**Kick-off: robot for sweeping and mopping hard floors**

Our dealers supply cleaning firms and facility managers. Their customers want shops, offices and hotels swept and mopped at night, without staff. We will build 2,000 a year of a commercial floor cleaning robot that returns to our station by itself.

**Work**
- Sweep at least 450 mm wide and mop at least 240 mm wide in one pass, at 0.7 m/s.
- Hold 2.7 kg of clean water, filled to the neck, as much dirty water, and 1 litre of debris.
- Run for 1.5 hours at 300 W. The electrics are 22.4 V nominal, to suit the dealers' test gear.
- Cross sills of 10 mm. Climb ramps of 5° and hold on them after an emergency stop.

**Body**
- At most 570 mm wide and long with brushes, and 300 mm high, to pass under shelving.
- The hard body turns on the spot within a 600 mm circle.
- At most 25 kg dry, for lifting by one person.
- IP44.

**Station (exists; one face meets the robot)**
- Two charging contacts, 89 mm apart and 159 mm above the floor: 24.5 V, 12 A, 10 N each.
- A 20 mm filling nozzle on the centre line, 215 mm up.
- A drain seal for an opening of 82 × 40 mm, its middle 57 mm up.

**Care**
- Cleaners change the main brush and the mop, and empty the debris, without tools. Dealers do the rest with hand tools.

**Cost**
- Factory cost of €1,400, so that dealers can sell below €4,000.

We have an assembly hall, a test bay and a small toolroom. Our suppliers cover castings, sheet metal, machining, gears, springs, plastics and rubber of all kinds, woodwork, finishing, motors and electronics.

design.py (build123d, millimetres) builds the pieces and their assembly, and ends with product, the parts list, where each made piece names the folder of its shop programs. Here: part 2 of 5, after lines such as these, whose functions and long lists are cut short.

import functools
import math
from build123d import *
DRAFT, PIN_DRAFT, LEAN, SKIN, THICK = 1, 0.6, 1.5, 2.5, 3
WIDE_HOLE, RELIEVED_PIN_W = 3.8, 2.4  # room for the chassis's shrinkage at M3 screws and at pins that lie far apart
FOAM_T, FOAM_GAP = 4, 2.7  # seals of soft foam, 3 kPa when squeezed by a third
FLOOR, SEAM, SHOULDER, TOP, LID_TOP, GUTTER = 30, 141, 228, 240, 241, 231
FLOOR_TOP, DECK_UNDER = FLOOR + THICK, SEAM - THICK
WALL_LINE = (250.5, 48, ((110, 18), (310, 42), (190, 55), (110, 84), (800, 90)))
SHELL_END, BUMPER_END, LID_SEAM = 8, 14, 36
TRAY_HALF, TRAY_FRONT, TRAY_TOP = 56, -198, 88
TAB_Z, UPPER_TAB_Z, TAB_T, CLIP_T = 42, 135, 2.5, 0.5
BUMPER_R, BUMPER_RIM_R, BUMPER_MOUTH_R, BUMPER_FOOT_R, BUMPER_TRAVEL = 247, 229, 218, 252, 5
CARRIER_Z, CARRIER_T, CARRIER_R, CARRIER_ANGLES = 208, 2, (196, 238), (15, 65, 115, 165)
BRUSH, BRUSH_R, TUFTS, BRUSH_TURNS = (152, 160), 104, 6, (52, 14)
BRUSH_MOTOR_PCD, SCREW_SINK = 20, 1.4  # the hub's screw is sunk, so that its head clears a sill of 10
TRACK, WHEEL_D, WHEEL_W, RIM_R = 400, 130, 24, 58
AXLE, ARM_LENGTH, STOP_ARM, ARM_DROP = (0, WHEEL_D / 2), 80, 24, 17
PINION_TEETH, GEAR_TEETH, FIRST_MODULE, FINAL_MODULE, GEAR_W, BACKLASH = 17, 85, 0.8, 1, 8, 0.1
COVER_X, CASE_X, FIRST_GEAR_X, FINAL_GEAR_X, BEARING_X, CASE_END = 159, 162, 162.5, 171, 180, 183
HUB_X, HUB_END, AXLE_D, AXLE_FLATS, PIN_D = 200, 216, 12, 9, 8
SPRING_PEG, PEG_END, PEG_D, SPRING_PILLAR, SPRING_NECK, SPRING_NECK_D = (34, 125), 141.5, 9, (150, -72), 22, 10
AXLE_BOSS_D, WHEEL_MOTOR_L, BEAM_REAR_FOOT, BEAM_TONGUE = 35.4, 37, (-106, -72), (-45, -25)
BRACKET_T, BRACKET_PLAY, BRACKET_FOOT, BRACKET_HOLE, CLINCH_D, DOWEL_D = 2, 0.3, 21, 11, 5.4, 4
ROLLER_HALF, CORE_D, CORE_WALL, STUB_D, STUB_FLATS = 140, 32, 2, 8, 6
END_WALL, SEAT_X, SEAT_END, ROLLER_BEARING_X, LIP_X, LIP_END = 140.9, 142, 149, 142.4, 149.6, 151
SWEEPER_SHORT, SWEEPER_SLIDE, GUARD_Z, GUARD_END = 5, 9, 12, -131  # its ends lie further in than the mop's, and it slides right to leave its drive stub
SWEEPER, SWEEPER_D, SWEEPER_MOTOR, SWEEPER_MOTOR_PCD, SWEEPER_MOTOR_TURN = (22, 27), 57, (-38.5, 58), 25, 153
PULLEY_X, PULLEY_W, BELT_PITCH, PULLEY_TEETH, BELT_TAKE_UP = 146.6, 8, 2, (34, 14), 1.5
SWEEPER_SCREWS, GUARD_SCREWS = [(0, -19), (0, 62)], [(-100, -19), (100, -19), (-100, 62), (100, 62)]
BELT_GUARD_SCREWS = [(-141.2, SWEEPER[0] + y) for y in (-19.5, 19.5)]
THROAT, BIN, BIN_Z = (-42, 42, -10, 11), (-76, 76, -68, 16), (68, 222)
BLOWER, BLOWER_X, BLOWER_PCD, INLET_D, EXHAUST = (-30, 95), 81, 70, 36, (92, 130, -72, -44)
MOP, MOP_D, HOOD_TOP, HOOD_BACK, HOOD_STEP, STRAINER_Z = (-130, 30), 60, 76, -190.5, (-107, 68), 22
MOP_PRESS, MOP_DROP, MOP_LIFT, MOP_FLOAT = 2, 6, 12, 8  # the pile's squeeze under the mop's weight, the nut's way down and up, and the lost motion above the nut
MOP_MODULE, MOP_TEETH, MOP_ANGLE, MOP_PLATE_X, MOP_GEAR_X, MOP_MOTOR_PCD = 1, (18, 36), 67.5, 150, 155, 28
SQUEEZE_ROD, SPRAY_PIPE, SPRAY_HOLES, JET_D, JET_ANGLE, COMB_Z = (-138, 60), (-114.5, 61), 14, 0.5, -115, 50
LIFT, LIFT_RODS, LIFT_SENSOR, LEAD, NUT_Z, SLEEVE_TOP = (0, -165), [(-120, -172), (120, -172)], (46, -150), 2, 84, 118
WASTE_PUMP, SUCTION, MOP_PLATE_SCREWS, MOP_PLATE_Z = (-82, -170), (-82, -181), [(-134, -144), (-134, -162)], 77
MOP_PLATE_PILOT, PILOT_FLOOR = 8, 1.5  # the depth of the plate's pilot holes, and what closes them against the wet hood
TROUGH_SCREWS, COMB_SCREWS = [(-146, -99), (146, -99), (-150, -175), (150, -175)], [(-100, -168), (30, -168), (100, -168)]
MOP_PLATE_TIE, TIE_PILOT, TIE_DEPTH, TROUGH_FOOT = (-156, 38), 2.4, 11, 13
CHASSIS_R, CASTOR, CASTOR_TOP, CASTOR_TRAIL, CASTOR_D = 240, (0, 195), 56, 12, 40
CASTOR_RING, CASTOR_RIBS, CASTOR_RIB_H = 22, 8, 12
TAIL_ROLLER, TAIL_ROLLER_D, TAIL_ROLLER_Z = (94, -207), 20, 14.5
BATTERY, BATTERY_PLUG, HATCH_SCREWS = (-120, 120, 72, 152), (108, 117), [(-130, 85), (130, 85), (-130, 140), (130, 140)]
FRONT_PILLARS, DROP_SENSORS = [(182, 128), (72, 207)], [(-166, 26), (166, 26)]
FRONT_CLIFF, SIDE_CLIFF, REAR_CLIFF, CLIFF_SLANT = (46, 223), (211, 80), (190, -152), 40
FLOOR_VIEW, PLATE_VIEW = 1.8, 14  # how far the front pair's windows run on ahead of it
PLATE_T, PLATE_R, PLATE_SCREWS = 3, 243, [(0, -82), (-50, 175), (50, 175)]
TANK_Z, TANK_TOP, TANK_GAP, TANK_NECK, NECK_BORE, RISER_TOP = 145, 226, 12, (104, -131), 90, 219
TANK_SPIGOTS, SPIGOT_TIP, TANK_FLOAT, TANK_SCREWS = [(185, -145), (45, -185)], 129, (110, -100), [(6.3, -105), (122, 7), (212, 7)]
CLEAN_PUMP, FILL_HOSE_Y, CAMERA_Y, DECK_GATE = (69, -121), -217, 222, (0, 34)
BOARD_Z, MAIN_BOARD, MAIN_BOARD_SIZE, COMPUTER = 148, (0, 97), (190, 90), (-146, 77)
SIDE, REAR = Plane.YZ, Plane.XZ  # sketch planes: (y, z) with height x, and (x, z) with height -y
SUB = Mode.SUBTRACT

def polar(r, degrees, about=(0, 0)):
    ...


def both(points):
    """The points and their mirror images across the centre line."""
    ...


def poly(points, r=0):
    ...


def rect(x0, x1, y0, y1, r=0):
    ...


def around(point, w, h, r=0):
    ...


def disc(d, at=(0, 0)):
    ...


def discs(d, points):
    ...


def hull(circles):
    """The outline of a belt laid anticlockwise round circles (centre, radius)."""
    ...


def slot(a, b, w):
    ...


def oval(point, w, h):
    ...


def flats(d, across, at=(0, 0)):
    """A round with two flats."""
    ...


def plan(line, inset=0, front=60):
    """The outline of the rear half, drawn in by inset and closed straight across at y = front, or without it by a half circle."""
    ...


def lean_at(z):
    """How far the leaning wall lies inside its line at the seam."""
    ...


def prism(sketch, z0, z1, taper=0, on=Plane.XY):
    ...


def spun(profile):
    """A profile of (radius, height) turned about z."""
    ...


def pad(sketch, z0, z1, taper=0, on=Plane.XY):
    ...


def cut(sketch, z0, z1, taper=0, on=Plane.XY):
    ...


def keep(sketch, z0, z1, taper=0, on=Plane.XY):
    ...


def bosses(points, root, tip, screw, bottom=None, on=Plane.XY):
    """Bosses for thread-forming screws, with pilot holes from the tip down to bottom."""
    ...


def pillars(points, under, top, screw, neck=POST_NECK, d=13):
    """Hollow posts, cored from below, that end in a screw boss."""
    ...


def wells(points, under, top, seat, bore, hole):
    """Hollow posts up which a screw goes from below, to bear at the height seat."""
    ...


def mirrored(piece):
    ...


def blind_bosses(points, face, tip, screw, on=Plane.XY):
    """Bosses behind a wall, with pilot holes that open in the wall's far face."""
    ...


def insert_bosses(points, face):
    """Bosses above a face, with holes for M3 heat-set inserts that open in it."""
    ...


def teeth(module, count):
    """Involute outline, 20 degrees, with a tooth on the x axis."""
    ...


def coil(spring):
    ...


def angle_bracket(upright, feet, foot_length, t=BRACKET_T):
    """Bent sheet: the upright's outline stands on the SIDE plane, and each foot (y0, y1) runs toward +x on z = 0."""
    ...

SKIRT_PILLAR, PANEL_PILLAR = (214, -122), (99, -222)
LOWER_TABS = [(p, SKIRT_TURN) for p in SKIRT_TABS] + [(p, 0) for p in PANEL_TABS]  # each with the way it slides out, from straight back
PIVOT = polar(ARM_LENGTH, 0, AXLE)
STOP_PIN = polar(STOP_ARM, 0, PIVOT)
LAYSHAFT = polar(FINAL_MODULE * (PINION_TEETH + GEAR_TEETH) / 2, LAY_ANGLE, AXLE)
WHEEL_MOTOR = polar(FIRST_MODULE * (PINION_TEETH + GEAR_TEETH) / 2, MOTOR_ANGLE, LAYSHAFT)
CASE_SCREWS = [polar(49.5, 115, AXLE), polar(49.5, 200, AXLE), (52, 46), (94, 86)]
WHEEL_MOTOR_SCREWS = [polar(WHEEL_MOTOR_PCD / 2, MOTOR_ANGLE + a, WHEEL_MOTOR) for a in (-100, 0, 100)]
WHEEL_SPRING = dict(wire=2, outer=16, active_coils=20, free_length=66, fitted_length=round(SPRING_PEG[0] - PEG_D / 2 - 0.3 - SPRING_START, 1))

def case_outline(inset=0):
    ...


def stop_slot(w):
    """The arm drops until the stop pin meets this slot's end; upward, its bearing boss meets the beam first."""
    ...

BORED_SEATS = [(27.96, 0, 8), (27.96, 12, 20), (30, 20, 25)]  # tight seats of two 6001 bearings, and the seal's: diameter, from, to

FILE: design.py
@functools.cache
def make_right_arm(bored=True):
    """The case of both gear stages, which are packed for life with a synthetic grease for plastics."""
    with BuildPart() as arm:
        pad(case_outline(), CASE_X, CASE_END, DRAFT, SIDE)
        pad(discs(6.8, CASE_SCREWS[:2]), CASE_X, CASE_END - 3, DRAFT, SIDE)
        cut(case_outline(SKIN - 0.2), CASE_X, BEARING_X, DRAFT, SIDE)
        bosses(CASE_SCREWS[2:], BEARING_X, CASE_X, 2.9, on=SIDE)
        cut(discs(2.4, CASE_SCREWS[:2]), CASE_X, CASE_END - 5, PIN_DRAFT, SIDE)
        # sleeves for pivot and stop pin
        pad([disc(13, PIVOT), stop_slot(13.4)], CASE_X, BEARING_X, -DRAFT, SIDE)
        cut([disc(PIN_D + 0.15, PIVOT), stop_slot(PIN_D + 0.6)], CASE_END, CASE_X, -PIN_DRAFT, SIDE)
        # seats for two 6001 bearings, the seal and the layshaft's bush
        pad(disc(AXLE_BOSS_D, AXLE), CASE_END, HUB_X + 5, DRAFT, SIDE)
        seats = [(0, 0), (14.6, 0), (13.7, 1.2), (13.6, 8), (13.1, 8), (13, 10), (13.1, 12), (13.6, 12), (13.7, 18.8), (14.5, 20), (14.6, 20), (14.7, 23.8), (15.5, 25), (0, 25)]
        add(Plane((BEARING_X, *AXLE), z_dir=(1, 0, 0)) * spun(seats), mode=SUB)
        for d, start, end in BORED_SEATS if bored else []:
            cut(disc(d, AXLE), BEARING_X + start, BEARING_X + end, on=SIDE)
        pad(disc(15, LAYSHAFT), CASE_END, CASE_END + 4.3, DRAFT, SIDE)
        cut(disc(9.92, LAYSHAFT), BEARING_X, BEARING_X + 5, on=SIDE)
        cut(disc(7, LAYSHAFT), BEARING_X, BEARING_X + 5.6, on=SIDE)
    return arm.part


@functools.cache
def make_right_arm_cover():
    with BuildPart() as cover:
        pad(case_outline() + discs(8.4, CASE_SCREWS[:2]), COVER_X, CASE_X, on=SIDE)
        pad((case_outline(SKIN) - case_outline(SKIN + 1.2)) & rect(-60, 75, 0, 62), CASE_X, CASE_X + 2, on=SIDE)
        pad(disc(15, LAYSHAFT), COVER_X, COVER_X - 4.4, DRAFT, SIDE)
        cut(disc(9.92, LAYSHAFT), CASE_X, CASE_X - 5, on=SIDE)
        cut(disc(7, LAYSHAFT), CASE_X, CASE_X - 5.6, on=SIDE)
        pad(disc(PEG_D, SPRING_PEG), PEG_END, COVER_X, -DRAFT, SIDE)
        pad(slot(SPRING_PEG, polar(20, -9, SPRING_PEG), 2.4), COVER_X, COVER_X - 6, DRAFT, SIDE)
        cut(disc(2.9, SPRING_PEG), PEG_END, COVER_X, PIN_DRAFT, SIDE)
        cut([disc(16.1, WHEEL_MOTOR), disc(PIN_D + 0.25, PIVOT), stop_slot(PIN_D + 0.8)] + discs(3.3, WHEEL_MOTOR_SCREWS + CASE_SCREWS), COVER_X, CASE_X, on=SIDE)
        add([Plane((COVER_X, *p), z_dir=(1, 0, 0)) * Solid.make_cone(3, 1.5, 1.5) for p in CASE_SCREWS], mode=SUB)
    return cover.part


def make_left_arm(bored=True):
    return mirrored(make_right_arm(bored))


def make_left_arm_cover():
    return mirrored(make_right_arm_cover())


def webbed_gear(module, count, hub, bore):
    """A moulded wheel with its web in the middle and six ribs."""
    rim = module * (count - 2.5) - 5
    with BuildPart() as gear:
        pad(teeth(module, count), 0, GEAR_W)
        room = disc(rim) - disc(hub)
        room -= [around((0, 0), 2 * rim, 1.8).rotate(Axis.Z, a) for a in (0, 60, 120)] if rim > 40 else disc(1)
        cut(room, 0, 2.6)
        cut(room, GEAR_W, GEAR_W - 2.6)
        cut(bore, 0, GEAR_W)
    return gear.part


@functools.cache
def make_first_gear():
    return webbed_gear(FIRST_MODULE, GEAR_TEETH, 17, disc(9.95))


PINION_W, MOTOR_SHAFT_D, MOTOR_FLATS, FLAT_PLAY = 9, 5, 4, 0.05


@functools.cache
def keyed_gear(module, count, width, d, across):
    """A steel gear for a shaft with two flats."""
    with BuildPart() as gear:
        pad(teeth(module, count), 0, width)
        cut(flats(d + FLAT_PLAY, across + FLAT_PLAY), 0, width)
    return gear.part


def make_final_gear():
    return keyed_gear(FINAL_MODULE, GEAR_TEETH, GEAR_W, AXLE_D, AXLE_FLATS)


def make_motor_pinion():
    return keyed_gear(FIRST_MODULE, PINION_TEETH, PINION_W, MOTOR_SHAFT_D, MOTOR_FLATS)


LAY_TEETH_Z, JOURNAL_R = (GEAR_W + 0.2, GEAR_W + 0.2 + PINION_W), 2.98
LAY_PROFILE = [(2.68, -5.3), (JOURNAL_R, -5), (JOURNAL_R, -0.2), (4.6, -0.2), (5, 0.2), (5, LAY_TEETH_Z[0]), (FINAL_MODULE * (PINION_TEETH + 2) / 2, LAY_TEETH_Z[0]),
               (FINAL_MODULE * (PINION_TEETH + 2) / 2, LAY_TEETH_Z[1]), (JOURNAL_R, LAY_TEETH_Z[1]), (JOURNAL_R, 22.1), (2.68, 22.4)]


def shaft(profile):
    """Turns an outside profile of (radius, z)."""
    add(spun([(0, profile[0][1]), *profile, (0, profile[-1][1])]))


@functools.cache
def make_layshaft():
    """The first gear is pressed on its knurled seat; z = 0 is that gear's face."""
    with BuildPart() as lay:
        shaft(LAY_PROFILE)
        cut(disc(30) - teeth(FINAL_MODULE, PINION_TEETH), *LAY_TEETH_Z)
    return lay.part


AXLE_LENGTH = HUB_END - FINAL_GEAR_X - 0.3
AXLE_PROFILE = [(5.5, 0.2), (6, 0.7), (6, GEAR_W), (8, GEAR_W), (8, GEAR_W + 1), (6, GEAR_W + 1), (6, AXLE_LENGTH - 0.5), (5.5, AXLE_LENGTH)]
AXLE_FLAT_Z, TAP_DEPTH = ((0, GEAR_W), (HUB_X - FINAL_GEAR_X, AXLE_LENGTH)), 10


def tapped(d, face, way, pitch):
    """A blind tapped hole on the axis, with the drilled depth under it."""
    core = (d - pitch) / 2
    add(spun([(0, face), (d / 2, face), (d / 2, face + way * TAP_DEPTH), (core, face + way * TAP_DEPTH), (core, face + way * (TAP_DEPTH + 3)), (0, face + way * (TAP_DEPTH + 3 + 0.6 * core))]), mode=SUB)


def two_flats(across, z0, z1):
    cut([rect(across / 2, 10, -10, 10), rect(-10, -across / 2, -10, 10)], z0, z1)


@functools.cache
def make_axle():
    with BuildPart() as axle:
        shaft(AXLE_PROFILE)
        for z0, z1 in AXLE_FLAT_Z:
            two_flats(AXLE_FLATS, z0, z1)
        tapped(5, AXLE_PROFILE[0][1], 1, 0.8)
        tapped(5, AXLE_LENGTH, -1, 0.8)
    return axle.part


SPACER = (12.2, 16, HUB_X - BEARING_X - 16)


def make_bearing_spacer():
    with BuildPart() as spacer:
        pad(disc(SPACER[1]) - disc(SPACER[0]), 0, SPACER[2])
    return spacer.part


@functools.cache
def make_wheel_hub():
    """A dish over the arm's bearing boss; z = 0 is the middle of the tread."""
    half, nose, end = WHEEL_W / 2, HUB_X - TRACK / 2, HUB_END - TRACK / 2
    with BuildPart() as hub:
        add(spun([(0, nose), (8.5, nose), (8.5, nose + 5.5), (8.7, half - 3), (RIM_R - 3.4, half - 3), (RIM_R - 3, -half), (RIM_R - 0.4, -half), (RIM_R, 0), (RIM_R - 0.4, half), (9.2, half), (9, end), (0, end)]))
        pad([rect(20, RIM_R - 2, -1.1, 1.1).rotate(Axis.Z, a) for a in range(0, 360, 45)], half - 2, -6, DRAFT)
        cut(flats(AXLE_D + 0.05, AXLE_FLATS + 0.05), end, nose, -PIN_DRAFT)
    return hub.part


@functools.cache
def make_tyre():
    half, r = WHEEL_W / 2, WHEEL_D / 2
    with BuildPart() as tyre:
        add(spun([(RIM_R - 0.4, -half), (r - 1.8, -half), (r - 0.3, 1.5 - half), (r, 0), (r - 0.3, half - 1.5), (r - 1.8, half), (RIM_R - 0.4, half), (RIM_R, 0)]))
        for way, start in ((1, 0), (-1, 7.5)):
            cut([rect(r - 2.5, r + 2, -2, 2).rotate(Axis.Z, start + a) for a in range(0, 360, 15)], way * half, way * 2, DRAFT)
    return tyre.part


PIN_GRIP = CASE_END - COVER_X + 2 * (BRACKET_T + BRACKET_PLAY)
PIN_PROFILE = [(5.5, -2.5), (6, -2), (6, 0), (PIN_D / 2 - 0.03, 0), (PIN_D / 2 - 0.03, PIN_GRIP + 2.6), (PIN_D / 2 - 0.5, PIN_GRIP + 3.1)]
PIN_GROOVE = (6, PIN_GRIP + 0.1, 0.8)  # for an E-clip DIN 6799 6


@functools.cache
def make_pivot_pin():
    d, z, w = PIN_GROOVE
    with BuildPart() as pin:
        shaft(PIN_PROFILE)
        cut(disc(20) - disc(d), z, z + w)
    return pin.part


BRACKET_HALF, BRACKET_PIN_Z = STOP_ARM / 2 + 9, AXLE[1] - FLOOR_TOP
BRACKET_UPRIGHT = (-BRACKET_HALF, BRACKET_HALF, BRACKET_PIN_Z + 9)
BRACKET_Y, BRACKET_HOLES, BRACKET_DOWELS = PIVOT[0] + STOP_ARM / 2, [(BRACKET_HOLE, -13), (BRACKET_HOLE, 13)], [(BRACKET_HOLE, 0)]


def upright(y0, y1, top, r=8):
    return rect(y0, y1, -20, top, r) & rect(y0, y1, 2 * BRACKET_T, top)


@functools.cache
def make_wheel_bracket():
    with BuildPart() as bracket:
        angle_bracket(upright(*BRACKET_UPRIGHT), [BRACKET_UPRIGHT[:2]], BRACKET_FOOT)
        cut(discs(PIN_D + 0.2, both([(STOP_ARM / 2, BRACKET_PIN_Z)])), -1, 3, on=SIDE)
        cut(discs(CLINCH_D, BRACKET_HOLES) + discs(DOWEL_D + 0.2, BRACKET_DOWELS), -1, 3)
    return bracket.part


def bracket_places():
    return [Pos(side * (COVER_X - BRACKET_PLAY), BRACKET_Y, FLOOR_TOP) * Rot(0, 0, 90 + 90 * side) for side in (-1, 1)]


BEAM_X, BEAM_FEET = CASE_END + BRACKET_PLAY, [BEAM_REAR_FOOT, (BRACKET_Y - BRACKET_HALF, BRACKET_Y + BRACKET_HALF)]


def beam_holes(side):
    return [(BRACKET_HOLE, side * y) for y0, y1 in BEAM_FEET for y in (y0 + 8, y1 - 8)]


def beam_dowels(side):
    return [(BRACKET_HOLE, side * (y0 + y1) / 2) for y0, y1 in BEAM_FEET]


def beam(side):
    """Bridges the wheel's opening between arm and wheel, and ties the two halves of the floor together. It carries the arm's pins, the arm's bearing boss
    bears on the crown of its notch, and the deck lies on its top, located by the tongue. The left one lies turned half round."""
    local = lambda p: (side * p[0], p[1] - FLOOR_TOP)
    swung = lambda p: polar(math.dist(p, PIVOT), math.degrees(math.atan2(p[1] - PIVOT[1], p[0] - PIVOT[0])) + ARM_DROP, PIVOT)
    ((a, b), (c, d)), (t0, t1), root, sill = BEAM_FEET, BEAM_TONGUE, FLOOR_TOP + 2 * BRACKET_T, FLOOR_TOP + 12
    outline = [(a, root), (b, root), (b, sill), (c, sill), (c, root), (d, root), (d, 78), (56, DECK_UNDER), (t1, DECK_UNDER), (t1, TANK_Z - 2), (t1 - 1, TANK_Z - 1),
               (t0 + 1, TANK_Z - 1), (t0, TANK_Z - 2), (t0, DECK_UNDER), (-56, DECK_UNDER), (a, 70)]
    notch = hull([(local((AXLE[0], AXLE[1] - 0.5)), AXLE_BOSS_D / 2 + 0.5), (local(swung(AXLE)), AXLE_BOSS_D / 2 + 2)])
    with BuildPart() as piece:
        angle_bracket(poly([local(p) for p in outline]) - notch, [sorted(side * y for y in foot) for foot in BEAM_FEET], BRACKET_FOOT)
        cut([slot(local(LAYSHAFT), local(swung(LAYSHAFT)), 18)] + discs(PIN_D + 0.2, map(local, (PIVOT, STOP_PIN))), -1, 3, on=SIDE)
        cut(discs(CLINCH_D, beam_holes(side)) + discs(DOWEL_D + 0.2, beam_dowels(side)), -1, 3)
    return piece.part


def make_left_beam():
    return beam(-1)


def make_right_beam():
    return beam(1)


def beam_place(side):
    return Pos(side * BEAM_X, 0, FLOOR_TOP) * Rot(0, 0, 90 - 90 * side)


def make_wheel_spring():
    return coil(WHEEL_SPRING)


def make_spring_post():
    """Stands on the base plate, and holds a wheel spring's rear hook on its neck even with the deck off; z = 0 is its foot."""
    r, high = SPRING_NECK_D / 2, DECK_UNDER - FLOOR
    with BuildPart() as post:
        shaft([(r, 0), (r, THICK + 0.2), (r + 1, THICK + 0.2), (r + 1, high - SPRING_NECK), (r, high - SPRING_NECK), (r, high)])
        tapped(5, 0, 1, 0.8)
        tapped(4, high, -1, 0.7)
    return post.part


# ======================================================================== rollers, shared by sweeper and mop
PLUG_LENGTH = 10
CORE_HALF = ROLLER_HALF - 2
SWEEPER_ENDS = (SWEEPER_SHORT - ROLLER_HALF, ROLLER_HALF - SWEEPER_SHORT - SWEEPER_SLIDE)
SWEEPER_MIDDLE, SWEEPER_CORE_HALF = sum(SWEEPER_ENDS) / 2, CORE_HALF - SWEEPER_SHORT - SWEEPER_SLIDE / 2


def core_tube(half):
    """With its sleeve and two plugs it is the wearing part: the plugs slip off the flats of the stubs, which keep their bearings."""
    with BuildPart() as tube:
        pad(disc(CORE_D) - disc(CORE_D - 2 * CORE_WALL), -half, half)
    return tube.part


def make_roller_tube():
    return core_tube(CORE_HALF)


def make_sweeper_tube():
    return core_tube(SWEEPER_CORE_HALF)


@functools.cache
def make_roller_plug():
    """z = 0 is the roller's end face."""
    seat = CORE_D / 2 - CORE_WALL - 0.05
    with BuildPart() as plug:
        add(spun([(0, 0), (CORE_D / 2, 0), (CORE_D / 2, -2), (seat, -2), (seat, -8), (seat - 0.6, -PLUG_LENGTH), (seat - 2, -PLUG_LENGTH), (seat - 2.3, -2.4), (6.4, -2.4), (6.2, -8), (0, -8)]))
        cut(flats(STUB_D + 0.1, STUB_FLATS + 0.1), 0, -8)
    return plug.part


COLLAR = ROLLER_BEARING_X - ROLLER_HALF
STUBS = {  # the length of the collar, and the outer end
    "idle": (COLLAR, COLLAR + 7), "sweeper idle": (COLLAR + SWEEPER_SLIDE, COLLAR + SWEEPER_SLIDE + 7),
    "sweeper": (COLLAR, PULLEY_X + PULLEY_W + SWEEPER_ENDS[0]), "mop": (COLLAR, MOP_GEAR_X + GEAR_W - ROLLER_HALF)}


def stub_profile(kind):
    """z = 0 is the roller's end face; a 608 bearing is bonded on against the collar."""
    r, (collar, end) = (STUB_D - 0.03) / 2, STUBS[kind]
    return [(r - 0.5, -8), (r, -7.5), (r, 0), (5.5, 0), (5.5, collar), (r, collar), (r, end - 0.5), (r - 0.5, end)]


def stub_flats(kind):
    return [(-8, 0)] + ([] if "idle" in kind else [(STUBS[kind][1] - 8, STUBS[kind][1])])


def stub(kind):
    with BuildPart() as piece:
        shaft(stub_profile(kind))
        for z0, z1 in stub_flats(kind):
            two_flats(STUB_FLATS, z0, z1)
    return piece.part


def make_idle_stub():
    return stub("idle")


def make_sweeper_idle_stub():
    return stub("sweeper idle")


def make_sweeper_stub():
    return stub("sweeper")


def make_mop_stub():
    return stub("mop")


def tunnel(section, level, way, grow):
    """A section drawn out along x between end walls that lean in away from the parting at level."""
    return prism(section, -160, 160, on=SIDE) & prism(rect(-END_WALL - grow, END_WALL + grow, -300, 300), level, level + way * 60, 0.75)


def half_seats(axis, way, short=0):
    """Half of each 608 bearing's seat, above or below the roller's axis. The lower half ends in a lip that keeps the bearing, and so the stub, in."""
    (y, z), wall, start = axis, END_WALL - short, SEAT_X - short
    end, bored = (SEAT_END - short, SEAT_END - short + 3) if way > 0 else (LIP_END - short, LIP_X - short)
    for side in (-1, 1):
        add(prism(disc(27, axis), side * (wall + 0.1), side * (end + 1), on=SIDE) & prism(rect(-end, end, y - 20, y + 20), z, z + way * 20, 0.75))
        cut(disc(22, axis), side * start, side * bored, on=SIDE)
        cut(disc(19.6, axis), side * (wall - 2), side * (end + 1), on=SIDE)


# ======================================================================== sweeper, bin and blower
SWEEPER_HALF, TUNNEL_R = SEAT_END - SWEEPER_SHORT + 1, SWEEPER_D / 2 + 1.5
SWEEPER_FLANGE = (-SWEEPER_HALF, SWEEPER_HALF, -25, 67, 4)


def make_sweeper_housing():
    level, r, (x0, x1, y0, y1) = SWEEPER[1], TUNNEL_R, THROAT
    with BuildPart() as housing:
        pad(rect(*SWEEPER_FLANGE), level, FLOOR)
        add(tunnel(disc(2 * (r + SKIN), SWEEPER), level, 1, SKIN - SWEEPER_SHORT))
        pad(rect(*THROAT, 5), BIN_Z[0] - FOAM_GAP, level + 1, -DRAFT)
        blind_bosses(BELT_GUARD_SCREWS, level, level + 10, 2.9)
        add(tunnel(disc(2 * r, SWEEPER), level, 1, -SWEEPER_SHORT), mode=SUB)
        cut(rect(x0 + SKIN, x1 - SKIN, y0 + SKIN + 0.2, y1 - SKIN, 2.5), BIN_Z[0] - FOAM_GAP, level, -0.75)
        half_seats(SWEEPER, 1, SWEEPER_SHORT)
        cut(discs(4, SWEEPER_SCREWS) + discs(WIDE_HOLE, GUARD_SCREWS), level, FLOOR)
    return housing.part


def guard_room(side):
    """What lies right or left of the seam between the sweeper's guard and the belt's."""
    return prism(rect(GUARD_END + side * 0.2, side * 200, -100, 100), SWEEPER[1], 0, 0.75)


def guard_shell(side):
    """The housing's lower half on one side of that seam; it clears a sill of 10."""
    (y, level), r, wall = SWEEPER, TUNNEL_R, END_WALL - SWEEPER_SHORT
    pad(rect(*SWEEPER_FLANGE), level - SKIN, level)
    add(tunnel(disc(2 * (r + SKIN), SWEEPER) & rect(-50, 100, GUARD_Z, 40), level, -1, SKIN - SWEEPER_SHORT))
    add(tunnel(disc(2 * r, SWEEPER), level, -1, -SWEEPER_SHORT), mode=SUB)
    cut(rect(0.5 - wall, wall - 0.5, y - 27, y + 27), GUARD_Z - 1, GUARD_Z + 3)
    half_seats(SWEEPER, -1, SWEEPER_SHORT)
    add(guard_room(side), mode=Mode.INTERSECT)


def make_sweeper_guard():
    """Comes off by four thumb screws; the roller then slides to the right, off its drive stub, and drops out."""
    with BuildPart() as guard:
        guard_shell(1)
        cut(discs(WIDE_HOLE, GUARD_SCREWS) + discs(7.4, SWEEPER_SCREWS), SWEEPER[1] - SKIN, SWEEPER[1])
    return guard.part


PULLEY_R, PULLEY_FLANGE = [BELT_PITCH * count / math.tau - 0.25 for count in PULLEY_TEETH], 1.5
BELT_BAY, BELT_GUARD_X = (-48, 55), PULLEY_X + PULLEY_W + 2.9


def belt_line(out):
    return hull([(SWEEPER, PULLEY_R[0] + out), (SWEEPER_MOTOR, PULLEY_R[1] + out)])


def make_belt_guard():
    """Stays on when the roller is changed: it holds the drive stub's bearing, and its pan and wall shut the belt off from floor and wheel."""
    (y, level), (back, front), outer, lip = SWEEPER, BELT_BAY, -BELT_GUARD_X, SWEEPER_SHORT - LIP_END
    pan = lambda wall: prism(belt_line(PULLEY_FLANGE + 1 + wall), -200, 0, on=SIDE) & prism(rect(outer + 2.2 - wall, lip + wall, -100, 100), level, 0, 0.75)
    with BuildPart() as guard:
        pad(rect(outer - 0.1, lip + 0.5, back, 0) + rect(outer - 0.1, lip + 5, SWEEPER_FLANGE[2] + 4, y - 12) + rect(outer - 0.1, lip + 5, y + 12, front) + rect(outer - 0.1, lip, y - 12, y + 12), level - SKIN, level)
        add(pan(2))
        add(pan(0), mode=SUB)
        guard_shell(-1)
        rise = poly([(back, level), (y + 20, level), (y + 19, level + 17), (SWEEPER_MOTOR[0], SWEEPER_MOTOR[1] + 9), (back + 1, SWEEPER_MOTOR[1] + 9)])
        add(prism(rise, -200, 0, on=SIDE) & prism(rect(outer - 0.1, outer + 2.2, -100, 100), level, level + 45, PIN_DRAFT))
        cut(discs(3.3, BELT_GUARD_SCREWS), level - SKIN, level)
    return guard.part


STRIP_ENDS = (GUARD_END + 1, END_WALL - SWEEPER_SHORT - 1)


def lip_section():
    """Lies on the guard's back, turns under its rear edge, and runs down to the floor just behind the bristles' tips."""
    arc = lambda t: [polar(TUNNEL_R + SKIN + t, a, SWEEPER) for a in (189, 195, 201, 207.5)]
    y = SWEEPER[0]
    return arc(0.05) + [(y - 26.6, GUARD_Z), (y - 13.5, 0.5), (y - 15.2, 0.5), (y - 27.2, GUARD_Z - 1.6), (y - 29.6, GUARD_Z - 1.6)] + arc(1.6)[-2::-1]


def make_sweeper_strip():
    """Soft pick-up ramp along the intake's rear edge: the bristles sweep the grit up it into the throat."""
    with BuildPart() as strip:
        pad(poly(lip_section()), *STRIP_ENDS, on=SIDE)
    return strip.part


SWEEPER_BRACKET_X, SWEEPER_BRACKET_HOLES = 2 - PULLEY_X, [(BRACKET_HOLE, -13), (BRACKET_HOLE, 5)]
SWEEPER_BRACKET_UPRIGHT = (-20, 20, SWEEPER_MOTOR[1] - FLOOR_TOP + 20)
SWEEPER_MOTOR_SCREWS = [polar(SWEEPER_MOTOR_PCD / 2, SWEEPER_MOTOR_TURN + a, SWEEPER_MOTOR) for a in (-90, 0, 90)]


def make_sweeper_bracket():
    local = lambda p: (p[0] - SWEEPER_MOTOR[0], p[1] - FLOOR_TOP)
    with BuildPart() as bracket:
        angle_bracket(upright(*SWEEPER_BRACKET_UPRIGHT, 16), [SWEEPER_BRACKET_UPRIGHT[:2]], BRACKET_FOOT)
        cut([disc(15.2, local(SWEEPER_MOTOR))] + discs(3.4, map(local, SWEEPER_MOTOR_SCREWS)), -1, 3, on=SIDE)
        cut(discs(CLINCH_D, SWEEPER_BRACKET_HOLES), -1, 3)
    return bracket.part


BLOWER_SCREWS = [polar(BLOWER_PCD / 2, a, BLOWER) for a in (90, 210, 330)]
BLOWER_FOOT, BLOWER_BRACKET_HOLES, BLOWER_DOWELS = (-14, 40), [(BRACKET_HOLE, 4), (BRACKET_HOLE, 32)], [(BRACKET_HOLE, -8), (BRACKET_HOLE, 22)]


def blower_upright():
    """Seen from the bin, with y measured back from the blower's axis."""
    high = BLOWER[1] - FLOOR_TOP
    return poly([(BLOWER_FOOT[0], 2 * BRACKET_T), (BLOWER_FOOT[1], 2 * BRACKET_T), (BLOWER_FOOT[1], high), (BLOWER_FOOT[0], high)]) + disc(BLOWER_PCD + 13, (0, high))


def make_blower_bracket():
    local = lambda p: (BLOWER[0] - p[0], p[1] - FLOOR_TOP)
    with BuildPart() as bracket:
        angle_bracket(blower_upright(), [BLOWER_FOOT], BRACKET_FOOT)
        cut([disc(INLET_D, local(BLOWER))] + discs(4.4, map(local, BLOWER_SCREWS)), -1, 3, on=SIDE)
        cut(discs(CLINCH_D, BLOWER_BRACKET_HOLES) + discs(DOWEL_D + 0.2, BLOWER_DOWELS), -1, 3)
    return bracket.part


def make_blower_gasket():
    """Rubber ring at the blower's inlet; the spacers on the screws set its squeeze."""
    with BuildPart() as gasket:
        pad(disc(GASKET_D) - disc(INLET_D), 0, GASKET_T)
    return gasket.part


INLET_SEAL, INLET_SEAL_T, GASKET_D, GASKET_T, GASKET_GAP = (54, (0, -3)), 10, 52, 2, 1.6


def make_inlet_seal():
    """Narrower below its hole, so that all of it lies on the bin's side."""
    with BuildPart() as seal:
        pad(disc(*INLET_SEAL) - disc(INLET_D), 0, INLET_SEAL_T)
    return seal.part


def seal_frame(x0, x1, y0, y1):
    """The outside and the inside of a foam frame round a duct, each with its corner radius."""
    return (x0 - 1.5, x1 + 1.5, y0 - 1.5, y1 + 1.5, 5), (x0 + 3, x1 - 3, y0 + 3, y1 - 3, 2)


def make_throat_seal():
    outside, inside = seal_frame(*THROAT)
    with BuildPart() as seal:
        pad(rect(*outside) - rect(*inside), 0, FOAM_T)
    return seal.part

EXHAUST_PAD = (EXHAUST[0] - 6, EXHAUST[1] + 6, EXHAUST[2] - 6, EXHAUST[3] + 6, 5)


def make_exhaust_pad():
    """The blower's jet spreads on this pad over the closed floor. The body is its muffler, which the air leaves by the wheel wells and under the bumper at less than 1 m/s."""
    with BuildPart() as cushion:
        pad(rect(*EXHAUST_PAD), 0, FOAM_T)
    return cushion.part


def bin_corners(inset):
    x0, x1, y0, y1 = BIN
    return x0 + inset, x1 - inset, y0 + inset, y1 - inset, 8 - inset


def bin_outline(inset=0):
    return rect(*bin_corners(inset))


FILTER, FILTER_TOP = (51, 71, -60, 0), 204
BIN_COLLAR, BIN_SEAL, BIN_SEAL_T, BIN_SEAL_GAP, HOOK_W = 14, (-1, 2.3), 2, 1.4, 20


def make_bin():
    """Debris comes up a chimney in the floor; air leaves through the filter and the hole in the side. The lid's hooks catch under the collar."""
    (low, high), (x0, x1, y0, y1) = BIN_Z, THROAT
    with BuildPart() as box:
        pad(bin_outline(), high, low, DRAFT)
        chamfer(box.edges().group_by(Axis.Z)[0], 2)
        pad(bin_outline(-1), high, high - BIN_COLLAR, PIN_DRAFT)
        cut(bin_outline(2.2), high, low + 2.2, DRAFT)
        pad(rect(x0 + 0.5, x1 - 0.5, y0 + 0.5, y1 - 2, 4), low + 1, low + 80, 0.75)
        cut(rect(x0 + 2.5, x1 - 2.5, y0 + 2.5, y1 - 4, 2), low, low + 80, 0.75)
        pad([rect(FILTER[0] - 2.4, FILTER[0] - 0.1, y - 6, y + 6) for y in (FILTER[2] + 8, FILTER[3] - 8)] + [rect(56, 68, y - 1.15, y + 1.15) for y in (FILTER[2] - 1.3, FILTER[3] + 1.3)], low + 1, low + 35, 0.75)
        cut(disc(INLET_D, BLOWER), 70, 80, -DRAFT, SIDE)
    return box.part


BIN_MIDDLE, BIN_LID_Z, BARB_Z = (BIN[2] + BIN[3]) / 2, BIN_Z[1] + BIN_SEAL_GAP, BIN_Z[1] - BIN_COLLAR


def hook_windows():
    """The room above each barb, which the cavity fills through the lid."""
    section = [(BIN[1] + 0.2, BARB_Z), (BIN[1] + 1.2, BARB_Z), (BIN[1] + 1.4, BIN_LID_Z + 2.2), (BIN[1], BIN_LID_Z + 2.2)]
    return [prism(poly([(side * x, z) for x, z in section]), -BIN_MIDDLE - HOOK_W / 2, -BIN_MIDDLE + HOOK_W / 2, on=REAR) for side in (-1, 1)]


def make_bin_lid():
    under, end = BIN_LID_Z, BIN[1]
    hook = [(end + 1.2, under), (end + 1.2, BARB_Z), (end + 0.2, BARB_Z), (end + 0.2, BARB_Z - 0.5), (end + 1.4, BARB_Z - 4), (end + 1.45, BARB_Z - 8), (end + 2.7, BARB_Z - 8), (end + 3.2, under)]
    with BuildPart() as lid:
        pad(bin_outline(-1) + around((0, BIN_MIDDLE), 2 * end + 6.4, HOOK_W + 8, 2), under, under + 2.2)
        pad(bin_outline(2.4) - bin_outline(4.1), under, under - 7, DRAFT)
        pad([poly([(side * x, z) for x, z in hook]) for side in (-1, 1)], -BIN_MIDDLE - HOOK_W / 2, -BIN_MIDDLE + HOOK_W / 2, on=REAR)
        add(hook_windows(), mode=SUB)
        pad([rect(56, 67, y - 1, y + 1) for y in (FILTER[2] + 10, FILTER[3] - 10)], under, FILTER_TOP + 0.3, DRAFT)
        # two finger wells with a grip between them
        pad([around((x, BIN_MIDDLE), 26, 44, 8) for x in (-20, 20)], under, under - 16, 3)
        cut([around((x, BIN_MIDDLE), 21.6, 39.6, 5.8) for x in (-20, 20)], under + 2.2, under - 13.8, 3)
    return lid.part


def make_bin_seal():
    with BuildPart() as seal:
        pad(bin_outline(BIN_SEAL[0]) - bin_outline(BIN_SEAL[1]), 0, BIN_SEAL_T)
    return seal.part


# ======================================================================== mop
MOP_IDLER = polar(MOP_MODULE * MOP_TEETH[1], MOP_ANGLE, MOP)
MOP_MOTOR = polar(MOP_MODULE * sum(MOP_TEETH) / 2, MOP_ANGLE, MOP_IDLER)
MOP_MOTOR_SCREWS = [polar(MOP_MOTOR_PCD / 2, MOP_ANGLE + a, MOP_MOTOR) for a in (-110, 0, 110)]
MOP_COVER_SCREWS = [polar(17.4, MOP_ANGLE + a, polar(MOP_MODULE * MOP_TEETH[1] / 2, MOP_ANGLE, MOP)) for a in (-90, 90)]
NUT_SCREWS = [(LIFT[0] + x, LIFT[1]) for x in (-8, 8)]
WASTE_PUMP_SCREWS = [(WASTE_PUMP[0] + x, WASTE_PUMP[1]) for x in (-21, 21)]
ROD_SEATS, SLEEVE_BORE = [(SQUEEZE_ROD, 12.1), (SPRAY_PIPE, 6.1)], 8.3
GEAR_CASE_D, GEAR_CASE_END, GEAR_CASE_FOOT = 44, MOP_GEAR_X + GEAR_W + 0.8, MOP[1] + 0.3
MOP_PLATE_DOWEL = (MOP_PLATE_SCREWS[0][0], sum(y for _, y in MOP_PLATE_SCREWS) / 2)  # sets the gears' mesh
TROUGH_BACK, TROUGH_LIP, STRAINER_LUGS = HOOD_BACK - 0.4, MOP[0] - MOP_D / 2 + 1, (-130, -45, 45, 130)
LIFT_MAGNET = (LIFT_SENSOR[0] - 10, LIFT_SENSOR[1])


def hood_section(inset):
    y, z = MOP
    box = poly([(HOOD_BACK + inset - 0.4, z), (y + 8.5 - inset, z), (y + 7.7 - inset, HOOD_TOP - inset), (HOOD_BACK + inset + 0.4, HOOD_TOP - inset)])
    step = poly([(y, z), (HOOD_STEP[0] - inset + 0.7, z), (HOOD_STEP[0] - inset, HOOD_STEP[1] - inset), (y, HOOD_STEP[1] - inset)])
    return disc(MOP_D + 12 - 2 * inset, MOP) + box + step


def make_mop_frame(drilled=True):
    level, ceiling = MOP[1], HOOD_TOP - SKIN
    with BuildPart() as frame:
        add(tunnel(hood_section(0), level, 1, SKIN))
        pad([rect(math.copysign(END_WALL + 1, x), x, y - 1.2, y + 1.2) for x, y in TROUGH_SCREWS[2:]], level, level + 9.5, DRAFT)
        insert_bosses(TROUGH_SCREWS, level)
        add(tunnel(hood_section(SKIN), level, 1, 0), mode=SUB)
        half_seats(MOP, 1)
        bosses(COMB_SCREWS, ceiling, COMB_Z + 1, 2.9, ceiling - 6)
        bosses(NUT_SCREWS + WASTE_PUMP_SCREWS, HOOD_TOP, NUT_Z, 2.9)
        # the plate's foot lies low, under the waste hose, and its bosses go on inside the hood
        pilot_end = MOP_PLATE_Z - MOP_PLATE_PILOT
        pad(discs(7.6, MOP_PLATE_SCREWS), pilot_end - PILOT_FLOOR, ceiling, -DRAFT)
        bosses(MOP_PLATE_SCREWS, HOOD_TOP, MOP_PLATE_Z, 3.5, pilot_end)
        pad(disc(5, MOP_PLATE_DOWEL), MOP_PLATE_Z, HOOD_TOP, -DRAFT)
        pad(disc(3, MOP_PLATE_DOWEL), MOP_PLATE_Z, MOP_PLATE_Z + 2.6, DRAFT)
        # a lug on the end wall holds the plate's lower end, beside the gears' mesh
        y, z = MOP_PLATE_TIE
        pad(rect(-MOP_PLATE_X, -END_WALL - 1, y - 3.2, y + 3.2), level, z + 3.2, PIN_DRAFT)
        pad(disc(9, LIFT_MAGNET), 96, HOOD_TOP, -DRAFT)
        cut(disc(5, LIFT_MAGNET), 91, ceiling, -DRAFT)
        cut(disc(6.2, LIFT_MAGNET), 96, 93)
        cut([disc(8.8, LIFT), disc(9, SUCTION)], ceiling - 1, HOOD_TOP + 1)
        # guide sleeves, cored and then drilled; the seats of squeeze rod and spray pipe are drilled in line, and the lug's pilot hole with them
        pad(discs(13, LIFT_RODS), SLEEVE_TOP, HOOD_TOP, -0.75)
        cut(discs(6.4, LIFT_RODS), SLEEVE_TOP, ceiling, -PIN_DRAFT)
        if drilled:
            cut(discs(SLEEVE_BORE, LIFT_RODS), SLEEVE_TOP, ceiling)
            cut([disc(d, p) for p, d in ROD_SEATS], -150, 150, on=SIDE)
            cut(disc(TIE_PILOT, MOP_PLATE_TIE), -MOP_PLATE_X, TIE_DEPTH - MOP_PLATE_X, on=SIDE)
    return frame.part


def make_trough():
    """Catches the dirty water. Its side bars close the bearing seats and its pan the gear case, so that the roller drops out once four thumb screws have let it go."""
    (y, level), back, lip = MOP, TROUGH_BACK, TROUGH_LIP
    with BuildPart() as trough:
        pad([rect(x0, x1, back, -94.5, 2) for x0, x1 in ((-SEAT_END - 0.8, -END_WALL), (END_WALL, SEAT_END + 0.8))], level - SKIN, level)
        pad(discs(11, TROUGH_SCREWS[2:]), level - SKIN, level)
        pad(rect(-END_WALL - SKIN, END_WALL + SKIN, back, lip, 3), level, TROUGH_FOOT, 2)
        # under the side bars, which carry the bearings, the end walls run on as ribs up to the front thumb screws
        end = TROUGH_SCREWS[0][1] - 6.5
        rib = poly([(lip - 5, level), (lip - 4, TROUGH_FOOT), (end - 10, TROUGH_FOOT), (end - 0.2, level - 8), (end, level)])
        add([prism(rib, -160, 160, on=SIDE) & prism(rect(side * END_WALL, side * (END_WALL + SKIN), back, 0), level, TROUGH_FOOT, DRAFT) for side in (-1, 1)])
        cut(rect(-END_WALL, END_WALL, back + 2.2, lip - 2, 1.5), level, 15.2, 2)
        pad([rect(x - 0.8, x + 0.8, y0, y0 + 5) for x in STRAINER_LUGS for y0 in (back + 1.6, lip - 6.6)], 15, STRAINER_Z, DRAFT)
        for wall, mode in ((2.2, Mode.ADD), (0, SUB)):
            ends = prism(rect(-GEAR_CASE_END - 0.4 - wall, wall - LIP_END, y - 30, y + 30), level, level - 30, 0.75)
            add(prism(disc(GEAR_CASE_D - 4.4 + 2 * wall, MOP), -200, 0, on=SIDE) & ends, mode=mode)
        half_seats(MOP, -1)
        cut(discs(3.3, TROUGH_SCREWS), level - SKIN, level)
    return trough.part


def make_strainer():
    """Lies on the trough's lugs and keeps hair and grit from the pump, whose pipe passes through it; it lifts out to be rinsed."""
    back, front = TROUGH_BACK + 2.7, TROUGH_LIP - 2.5
    with BuildPart() as strainer:
        pad(rect(0.5 - END_WALL, END_WALL - 0.5, back, front, 2), 0, 1)
        cut([slot((x, back + 4), (x, front - 4), 1) for x in range(-134, 135, 4) if abs(x - SUCTION[0]) > 6] + [disc(8.6, SUCTION)], 0, 1)
    return strainer.part


def make_comb():
    with BuildPart() as comb:
        pad(rect(-CORE_HALF, CORE_HALF, -175, -150, 1), 0, 1)
        cut([slot((x, -160), (x, -146), 4) for x in range(-132, 133, 8)] + discs(3.3, COMB_SCREWS), 0, 1)
    return comb.part


ROD_HALF, PIPE_END, PIPE_BORE, PLUG_SEAT = END_WALL + 2, 154, 3, (3.98, 9)


def make_squeeze_rod():
    with BuildPart() as rod:
        pad(disc(12), -ROD_HALF, ROD_HALF)
    return rod.part


def spray_holes():
    return [(k - (SPRAY_HOLES - 1) / 2) * 20 for k in range(SPRAY_HOLES)]


def make_spray_pipe():
    """Wets the cloth after the squeeze rod has wrung it. The pump gives 0.4 l/min for one turn of the roller in fourteen: 30 ml/min, in jets of 2.4 m/s."""
    with BuildPart() as pipe:
        pad(disc(6) - disc(PIPE_BORE), -ROD_HALF, PIPE_END)
        cut(disc(PLUG_SEAT[0]), -ROD_HALF, PLUG_SEAT[1] - ROD_HALF)
        cut(discs(JET_D, [(0, z) for z in spray_holes()]), 0, 4, on=SIDE)
    return pipe.part


def make_mop_pinion():
    return keyed_gear(MOP_MODULE, MOP_TEETH[0], GEAR_W, STUB_D, STUB_FLATS)


def make_mop_gear():
    return keyed_gear(MOP_MODULE, MOP_TEETH[1], GEAR_W, STUB_D, STUB_FLATS)


def make_mop_idler():
    """Its bore and teeth take the grease of the lift's rods."""
    with BuildPart() as idler:
        add(webbed_gear(MOP_MODULE, MOP_TEETH[1], 14, disc(8.2)))
        pad(disc(13) - disc(8.2), 0, MOP_PLATE_X + BRACKET_T + 0.2 - MOP_GEAR_X)
    return idler.part


MOP_PLATE_FOOT = (MOP_PLATE_SCREWS[1][1] - 6, MOP_PLATE_SCREWS[0][1] + 6)
MOP_PLATE_REACH = MOP_PLATE_X + BRACKET_T + MOP_PLATE_SCREWS[0][0] + 6


def make_mop_plate():
    """Carries the gearmotor and the gear cover. It hangs from its foot and is tied to the frame's end wall: y is reversed, and z runs down from the foot's top."""
    local = lambda p: (-p[0], MOP_PLATE_Z + BRACKET_T - p[1])
    foot = (-MOP_PLATE_FOOT[1], -MOP_PLATE_FOOT[0])
    with BuildPart() as plate:
        outline = slot(local(MOP), local(MOP_MOTOR), GEAR_CASE_D) + poly([(foot[0], 4), (foot[1], 4), (foot[1], local(MOP_PLATE_TIE)[1] + 5), local(MOP), (foot[0], 40)])
        angle_bracket(outline & rect(0, 300, -100, local((0, GEAR_CASE_FOOT))[1]), [foot], MOP_PLATE_REACH)
        cut([disc(10, local(MOP)), disc(20.2, local(MOP_MOTOR))] + discs(3.3, map(local, MOP_MOTOR_SCREWS + MOP_COVER_SCREWS + [MOP_IDLER, MOP_PLATE_TIE])), -1, 3, on=SIDE)
        cut(discs(4, [(MOP_PLATE_X + BRACKET_T + x, -y) for x, y in MOP_PLATE_SCREWS]) + [disc(3.2, (MOP_PLATE_X + BRACKET_T + MOP_PLATE_DOWEL[0], -MOP_PLATE_DOWEL[1]))], -1, 3)
    return plate.part


def make_mop_gear_cover():
    face, floor = -MOP_PLATE_X - BRACKET_T, -GEAR_CASE_END
    with BuildPart() as cover:
        pad(slot(MOP, MOP_MOTOR, GEAR_CASE_D), face, floor - 2.2, DRAFT, SIDE)
        cut(slot(MOP, MOP_MOTOR, GEAR_CASE_D - 4.2), face, floor, DRAFT, SIDE)
        bosses(MOP_COVER_SCREWS, floor, face, 2.9, on=SIDE)
        keep(rect(-200, 0, GEAR_CASE_FOOT, 200), face, floor - 3, DRAFT, SIDE)
    return cover.part


ROD_LENGTH = DECK_UNDER - HOOD_TOP + SKIN + MOP_DROP
ROD_PROFILE = [(5.5, -3), (6, -2.5), (6, 0), (3.96, 0), (3.96, ROD_LENGTH - 0.5), (3.46, ROD_LENGTH)]


def make_lift_rod():
    """The frame's sleeves slide on it in a waterproof silicone grease with PTFE, which does not craze ABS."""
    with BuildPart() as rod:
        shaft(ROD_PROFILE)
        tapped(4, ROD_LENGTH, -1, 0.7)
    return rod.part


# ======================================================================== chassis, deck and tanks
DECK_PILLARS, TAB_PILLARS = both(FRONT_PILLARS), both([SKIRT_PILLAR, PANEL_PILLAR])
TAB_SCREWS, TAB_SEAT, UPPER_TAB_SEAT = both([p for p, _ in LOWER_TABS]), TAB_Z - CLIP_T - THICK, UPPER_TAB_Z - 3.5
BRUSH_MOTOR_SCREWS = [polar(BRUSH_MOTOR_PCD / 2, a, p) for p in both([BRUSH]) for a in (90, 210, 330)]
EXHAUST_Z = 53  # the blower's outlet
EAR = 14  # from an infrared sensor's eye to its screw, along y
CLIFF_SENSORS = both([FRONT_CLIFF, SIDE_CLIFF, REAR_CLIFF])
CLIFF_SCREWS = both([(x, y + way * EAR) for (x, y), way in ((FRONT_CLIFF, -1), (SIDE_CLIFF, 1), (REAR_CLIFF, -1))])
BIN_FEET, BIN_STOP = [(-40, -52), (35, -52)], (-74.6, -52)
TAIL_SCREWS = both([(TAIL_ROLLER[0] + x, TAIL_ROLLER[1]) for x in (-16, 16)])
BATTERY_TOP, BATTERY_PLUG_SCREWS = DECK_UNDER - FOAM_GAP, [(BATTERY_PLUG[0], BATTERY_PLUG[1] + y) for y in (-13, 13)]


def on_floor(feet):
    return [tuple((place * Pos(*hole)).position)[:2] for place, holes in feet for hole in holes]


def floor_screws():
    """Where screws come up through the floor into the clinch nuts of the steel brackets: two for the sweeper's motor, two for the blower, two for each wheel bracket, four for each beam."""
    return on_floor([(SWEEPER_BRACKET_PLACE, SWEEPER_BRACKET_HOLES), (BLOWER_BRACKET_PLACE, BLOWER_BRACKET_HOLES),
                     *((place, BRACKET_HOLES) for place in bracket_places()), *((beam_place(side), beam_holes(side)) for side in (-1, 1))])


def floor_dowels():
    """Moulded pins that locate the brackets until their screws are in. Each beam's rear pin is relieved, and holds it sideways only."""
    rear, front = zip(*(on_floor([(beam_place(side), beam_dowels(side))]) for side in (-1, 1)))
    brackets = on_floor([(BLOWER_BRACKET_PLACE, BLOWER_DOWELS), *((place, BRACKET_DOWELS) for place in bracket_places())])
    return discs(DOWEL_D, [*brackets, *front]) + [oval(p, DOWEL_D, RELIEVED_PIN_W) for p in rear]


def floor_holes():
    """Those of the sweeper's motor are slots, by which its belt is set."""
    return [slot((x, y - BELT_TAKE_UP), (x, y + BELT_TAKE_UP), 4.4) if k < 2 else disc(4.4, (x, y)) for k, (x, y) in enumerate(floor_screws())]


def cliff_windows(w, h, r, view):
    """Those of the front pair are longer, since it looks forward."""
    return [rect(x - w / 2, x + w / 2, y - h / 2, y + h / 2 + (view if y == FRONT_CLIFF[1] else 0), r) for x, y in CLIFF_SENSORS]


def bumper_stop(r, x0, x1):
    """An edge that the bumper's inner wall of radius r meets at the end of its travel."""
    return disc(2 * r, (0, -BUMPER_TRAVEL)) & rect(x0, x1, 170, 300)


SWEEPER_BRACKET_PLACE = Pos(SWEEPER_BRACKET_X, SWEEPER_MOTOR[0], FLOOR_TOP)
BLOWER_BRACKET_PLACE = Pos(BLOWER_X + BRACKET_T, BLOWER[0], FLOOR_TOP) * Rot(0, 0, 180)


def floor_outline(inset, front_r):
    return plan(WALL_LINE, inset, SHELL_END - 3) + (disc(2 * front_r) & rect(-300, 300, 0, 300))


def mop_bay(out=0):
    corners = [(-151, -193, -1, -1), (151, -193, 1, -1), (158, -183, 1, -0.3), (158, -92, 1, 1), (-169, -92, -1, 1), (-169, -158, -1, -0.3), (-158, -183, -1, -0.4)]
    return poly([(x + out * u, y + out * v) for x, y, u, v in corners], 2 + out)


def wheel_openings():
    """Room for the wheels, their arms, the sweeper and its belt."""
    return rect(-160, 160, -12, 56) + [rect(157.5, 217, -70, 71), rect(-217, -157.5, -70, 71), rect(-160, 1.4 - PULLEY_X, BELT_BAY[0] - 1, 0), rect(158.6, 183.4, 0, 84), rect(-183.4, -158.6, 0, 84)]


def rear_rims(outer, inner):
    return [(plan(WALL_LINE, outer) - plan(WALL_LINE, inner, 70)) & rect(side * 68, side * 300, -300, 2) for side in (-1, 1)]


def make_chassis():
    inset, root = lean_at(FLOOR) + THICK + 0.4, FLOOR_TOP - 0.5
    x0, x1, y0, y1 = BATTERY
    with BuildPart() as chassis:
        pad(floor_outline(inset, CHASSIS_R) + bumper_stop(BUMPER_FOOT_R + 0.3 - THICK, -150, 150), FLOOR, FLOOR_TOP)
        # rims and the walls round the openings
        pad(rear_rims(inset + 0.3, inset + 3), root, TAB_Z - 2, 2)
        pad((disc(2 * CHASSIS_R - 0.6) - disc(2 * CHASSIS_R - 6.6)) & rect(-300, 300, 10, 300), root, 56, DRAFT)
        pad(mop_bay(3), root, 48, DRAFT)
        pad(rect(x0 - 4, x1 + 4, y0 - 4, y1 + 4, 4), root, 56, DRAFT)
        pad([rect(x, x + 2.8, -35, 68) for x in (-226, 223.2)] + [rect(-120, 54, -28, -25.2)], root, 39.5, DRAFT)
        cut(mop_bay(), FLOOR, 50, -DRAFT)
        cut(rect(x0 - 0.8, x1 + 0.8, y0 - 0.8, y1 + 0.8, 1), FLOOR, 58, -DRAFT)
        cut(wheel_openings(), FLOOR - 1, FLOOR_TOP + 1)
        # the drawer's rails and stop, feet and a side stop for the bin, pins for the brackets
        pad([rect(x, x + 2.6, -246, TRAY_FRONT - 4) for x in (-TRAY_HALF - 2, TRAY_HALF - 0.6)] + [rect(x - 1.3, x + 1.3, TRAY_FRONT - 0.95, -195) for x in (-30, 30)], root, 45, DRAFT)
        pad([around(p, 20, 2.6) + around(p, 2.6, 20) for p in BIN_FEET], root, BIN_Z[0], 0.75)
        x, y = BIN_STOP
        pad(around(BIN_STOP, 2.6, 14) + rect(x - 7, x, y - 1.3, y + 1.3), root, BIN_Z[0] + 14, 0.75)
        cut(poly([(x + 2, BIN_Z[0] + 5), (x + 2, BIN_Z[0] + 15), (x - 0.4, BIN_Z[0] + 15)]), -y - 8, -y + 8, on=REAR)
        pad(floor_dowels(), FLOOR_TOP, FLOOR_TOP + 2.8, 3)
        # the castor's dome; a ring round the nut and ribs from it to the wall take the knock of a sill
        pad(disc(74, CASTOR), root, CASTOR_TOP + THICK, DRAFT)
        ribs = [Pos(*CASTOR) * Rot(0, 0, k * 360 / CASTOR_RIBS) * rect(0, 36, -1.2, 1.2) for k in range(CASTOR_RIBS)]
        pad(disc(CASTOR_RING + 5, CASTOR) + ribs - disc(CASTOR_RING, CASTOR), CASTOR_TOP + THICK, CASTOR_TOP + THICK + CASTOR_RIB_H, DRAFT)
        cut(disc(68, CASTOR), FLOOR, CASTOR_TOP, DRAFT)
        cut(disc(8.4, CASTOR), CASTOR_TOP, CASTOR_TOP + THICK)
        # pillars for the deck, wells for the screws that hold skirts and rear panels, and bosses
        pillars(DECK_PILLARS, FLOOR, DECK_UNDER, 3.5)
        cut(discs(SPRING_NECK_D + 0.4, both([SPRING_PILLAR])), FLOOR, FLOOR_TOP)  # the steel spring posts pass the floor
        wells(TAB_PILLARS, FLOOR, UPPER_TAB_Z, UPPER_TAB_SEAT, 7.6, 4)
        wells(TAB_SCREWS, FLOOR, TAB_Z - CLIP_T, TAB_SEAT, 8.4, 4.4)
        bosses(CLIFF_SCREWS, root, FLOOR_TOP + 6, 2.9, FLOOR)
        blind_bosses(SWEEPER_SCREWS + PLATE_SCREWS + TAIL_SCREWS, FLOOR, FLOOR + 13.2, 3.5)
        insert_bosses(GUARD_SCREWS + HATCH_SCREWS, FLOOR)
        cut(floor_holes() + discs(3.3, BRUSH_MOTOR_SCREWS) + discs(12.2, both([BRUSH])) + cliff_windows(8.4, 12.4, 1, FLOOR_VIEW), FLOOR, FLOOR_TOP)
    return chassis.part


PLATE_Z, HATCH_T = FLOOR - PLATE_T, 2


def make_base_plate():
    """Steel plate under the floor: with the two beams it ties the wheel brackets, the battery and the motors together."""
    x0, x1, y0, y1 = BATTERY
    rollers = rect(-SWEEPER_HALF - 0.5, SWEEPER_HALF + 0.5, SWEEPER_FLANGE[2] - 0.5, SWEEPER_FLANGE[3] + 0.5) + rect(x0 - 1, x1 + 1, 60, y1 + 1) + wheel_openings()
    with BuildPart() as plate:
        pad(floor_outline(9, PLATE_R), 0, PLATE_T)
        cut([rollers, mop_bay(), disc(68, CASTOR)] + cliff_windows(10, 12, 2, PLATE_VIEW), 0, PLATE_T)
        cut(floor_holes() + discs(4, PLATE_SCREWS + TAIL_SCREWS) + discs(WIDE_HOLE, BRUSH_MOTOR_SCREWS + HATCH_SCREWS) + discs(8, both([BRUSH])) + discs(5.5, both([SPRING_PILLAR])), 0, PLATE_T)
        cut([slot(p, (1.1 * p[0], 1.1 * p[1]), 10) for p in TAB_SCREWS + both([PANEL_PILLAR])] + discs(10, both([SKIRT_PILLAR])), 0, PLATE_T)
    return plate.part


def make_battery_hatch():
    x0, x1, y0, y1 = BATTERY
    with BuildPart() as hatch:
        pad(rect(x0 - 17, x1 + 17, y0 - 4, y1 + 5, 6) - discs(WIDE_HOLE, HATCH_SCREWS), 0, HATCH_T)
    return hatch.part


BATTERY_PAD = (-100, 100, -25, 25, 5)


def make_battery_pad():
    with BuildPart() as cushion:
        pad(rect(*BATTERY_PAD), 0, FOAM_T)
    return cushion.part


MAIN_BOARD_SCREWS = [(MAIN_BOARD[0] + x, MAIN_BOARD[1] + y) for x in (-90, 0, 90) for y in (-40, 40)]
COMPUTER_SCREWS = [(COMPUTER[0] + x, COMPUTER[1] + y) for x in (-38, 38) for y in (-22, 22)]
LIFT_MOTOR_SCREWS = [(LIFT[0] + x, LIFT[1] + y) for x in (-8, 8) for y in (-9, 24)]
CLEAN_PUMP_SCREWS = [(CLEAN_PUMP[0] + x, CLEAN_PUMP[1]) for x in (-15, 15)]
DRAIN_VALVE = (-TANK_SPIGOTS[1][0], TANK_SPIGOTS[1][1])
VALVE_SCREWS = [(DRAIN_VALVE[0] + x, DRAIN_VALVE[1] - 16) for x in (-8, 8)]
CAMERA_SCREWS, PIN_BOSS_Z = both([(25, CAMERA_Y)]), CARRIER_Z - 7
HUNG_SCREWS = LIFT_MOTOR_SCREWS + CLEAN_PUMP_SCREWS + VALVE_SCREWS + CAMERA_SCREWS + [LIFT_SENSOR]
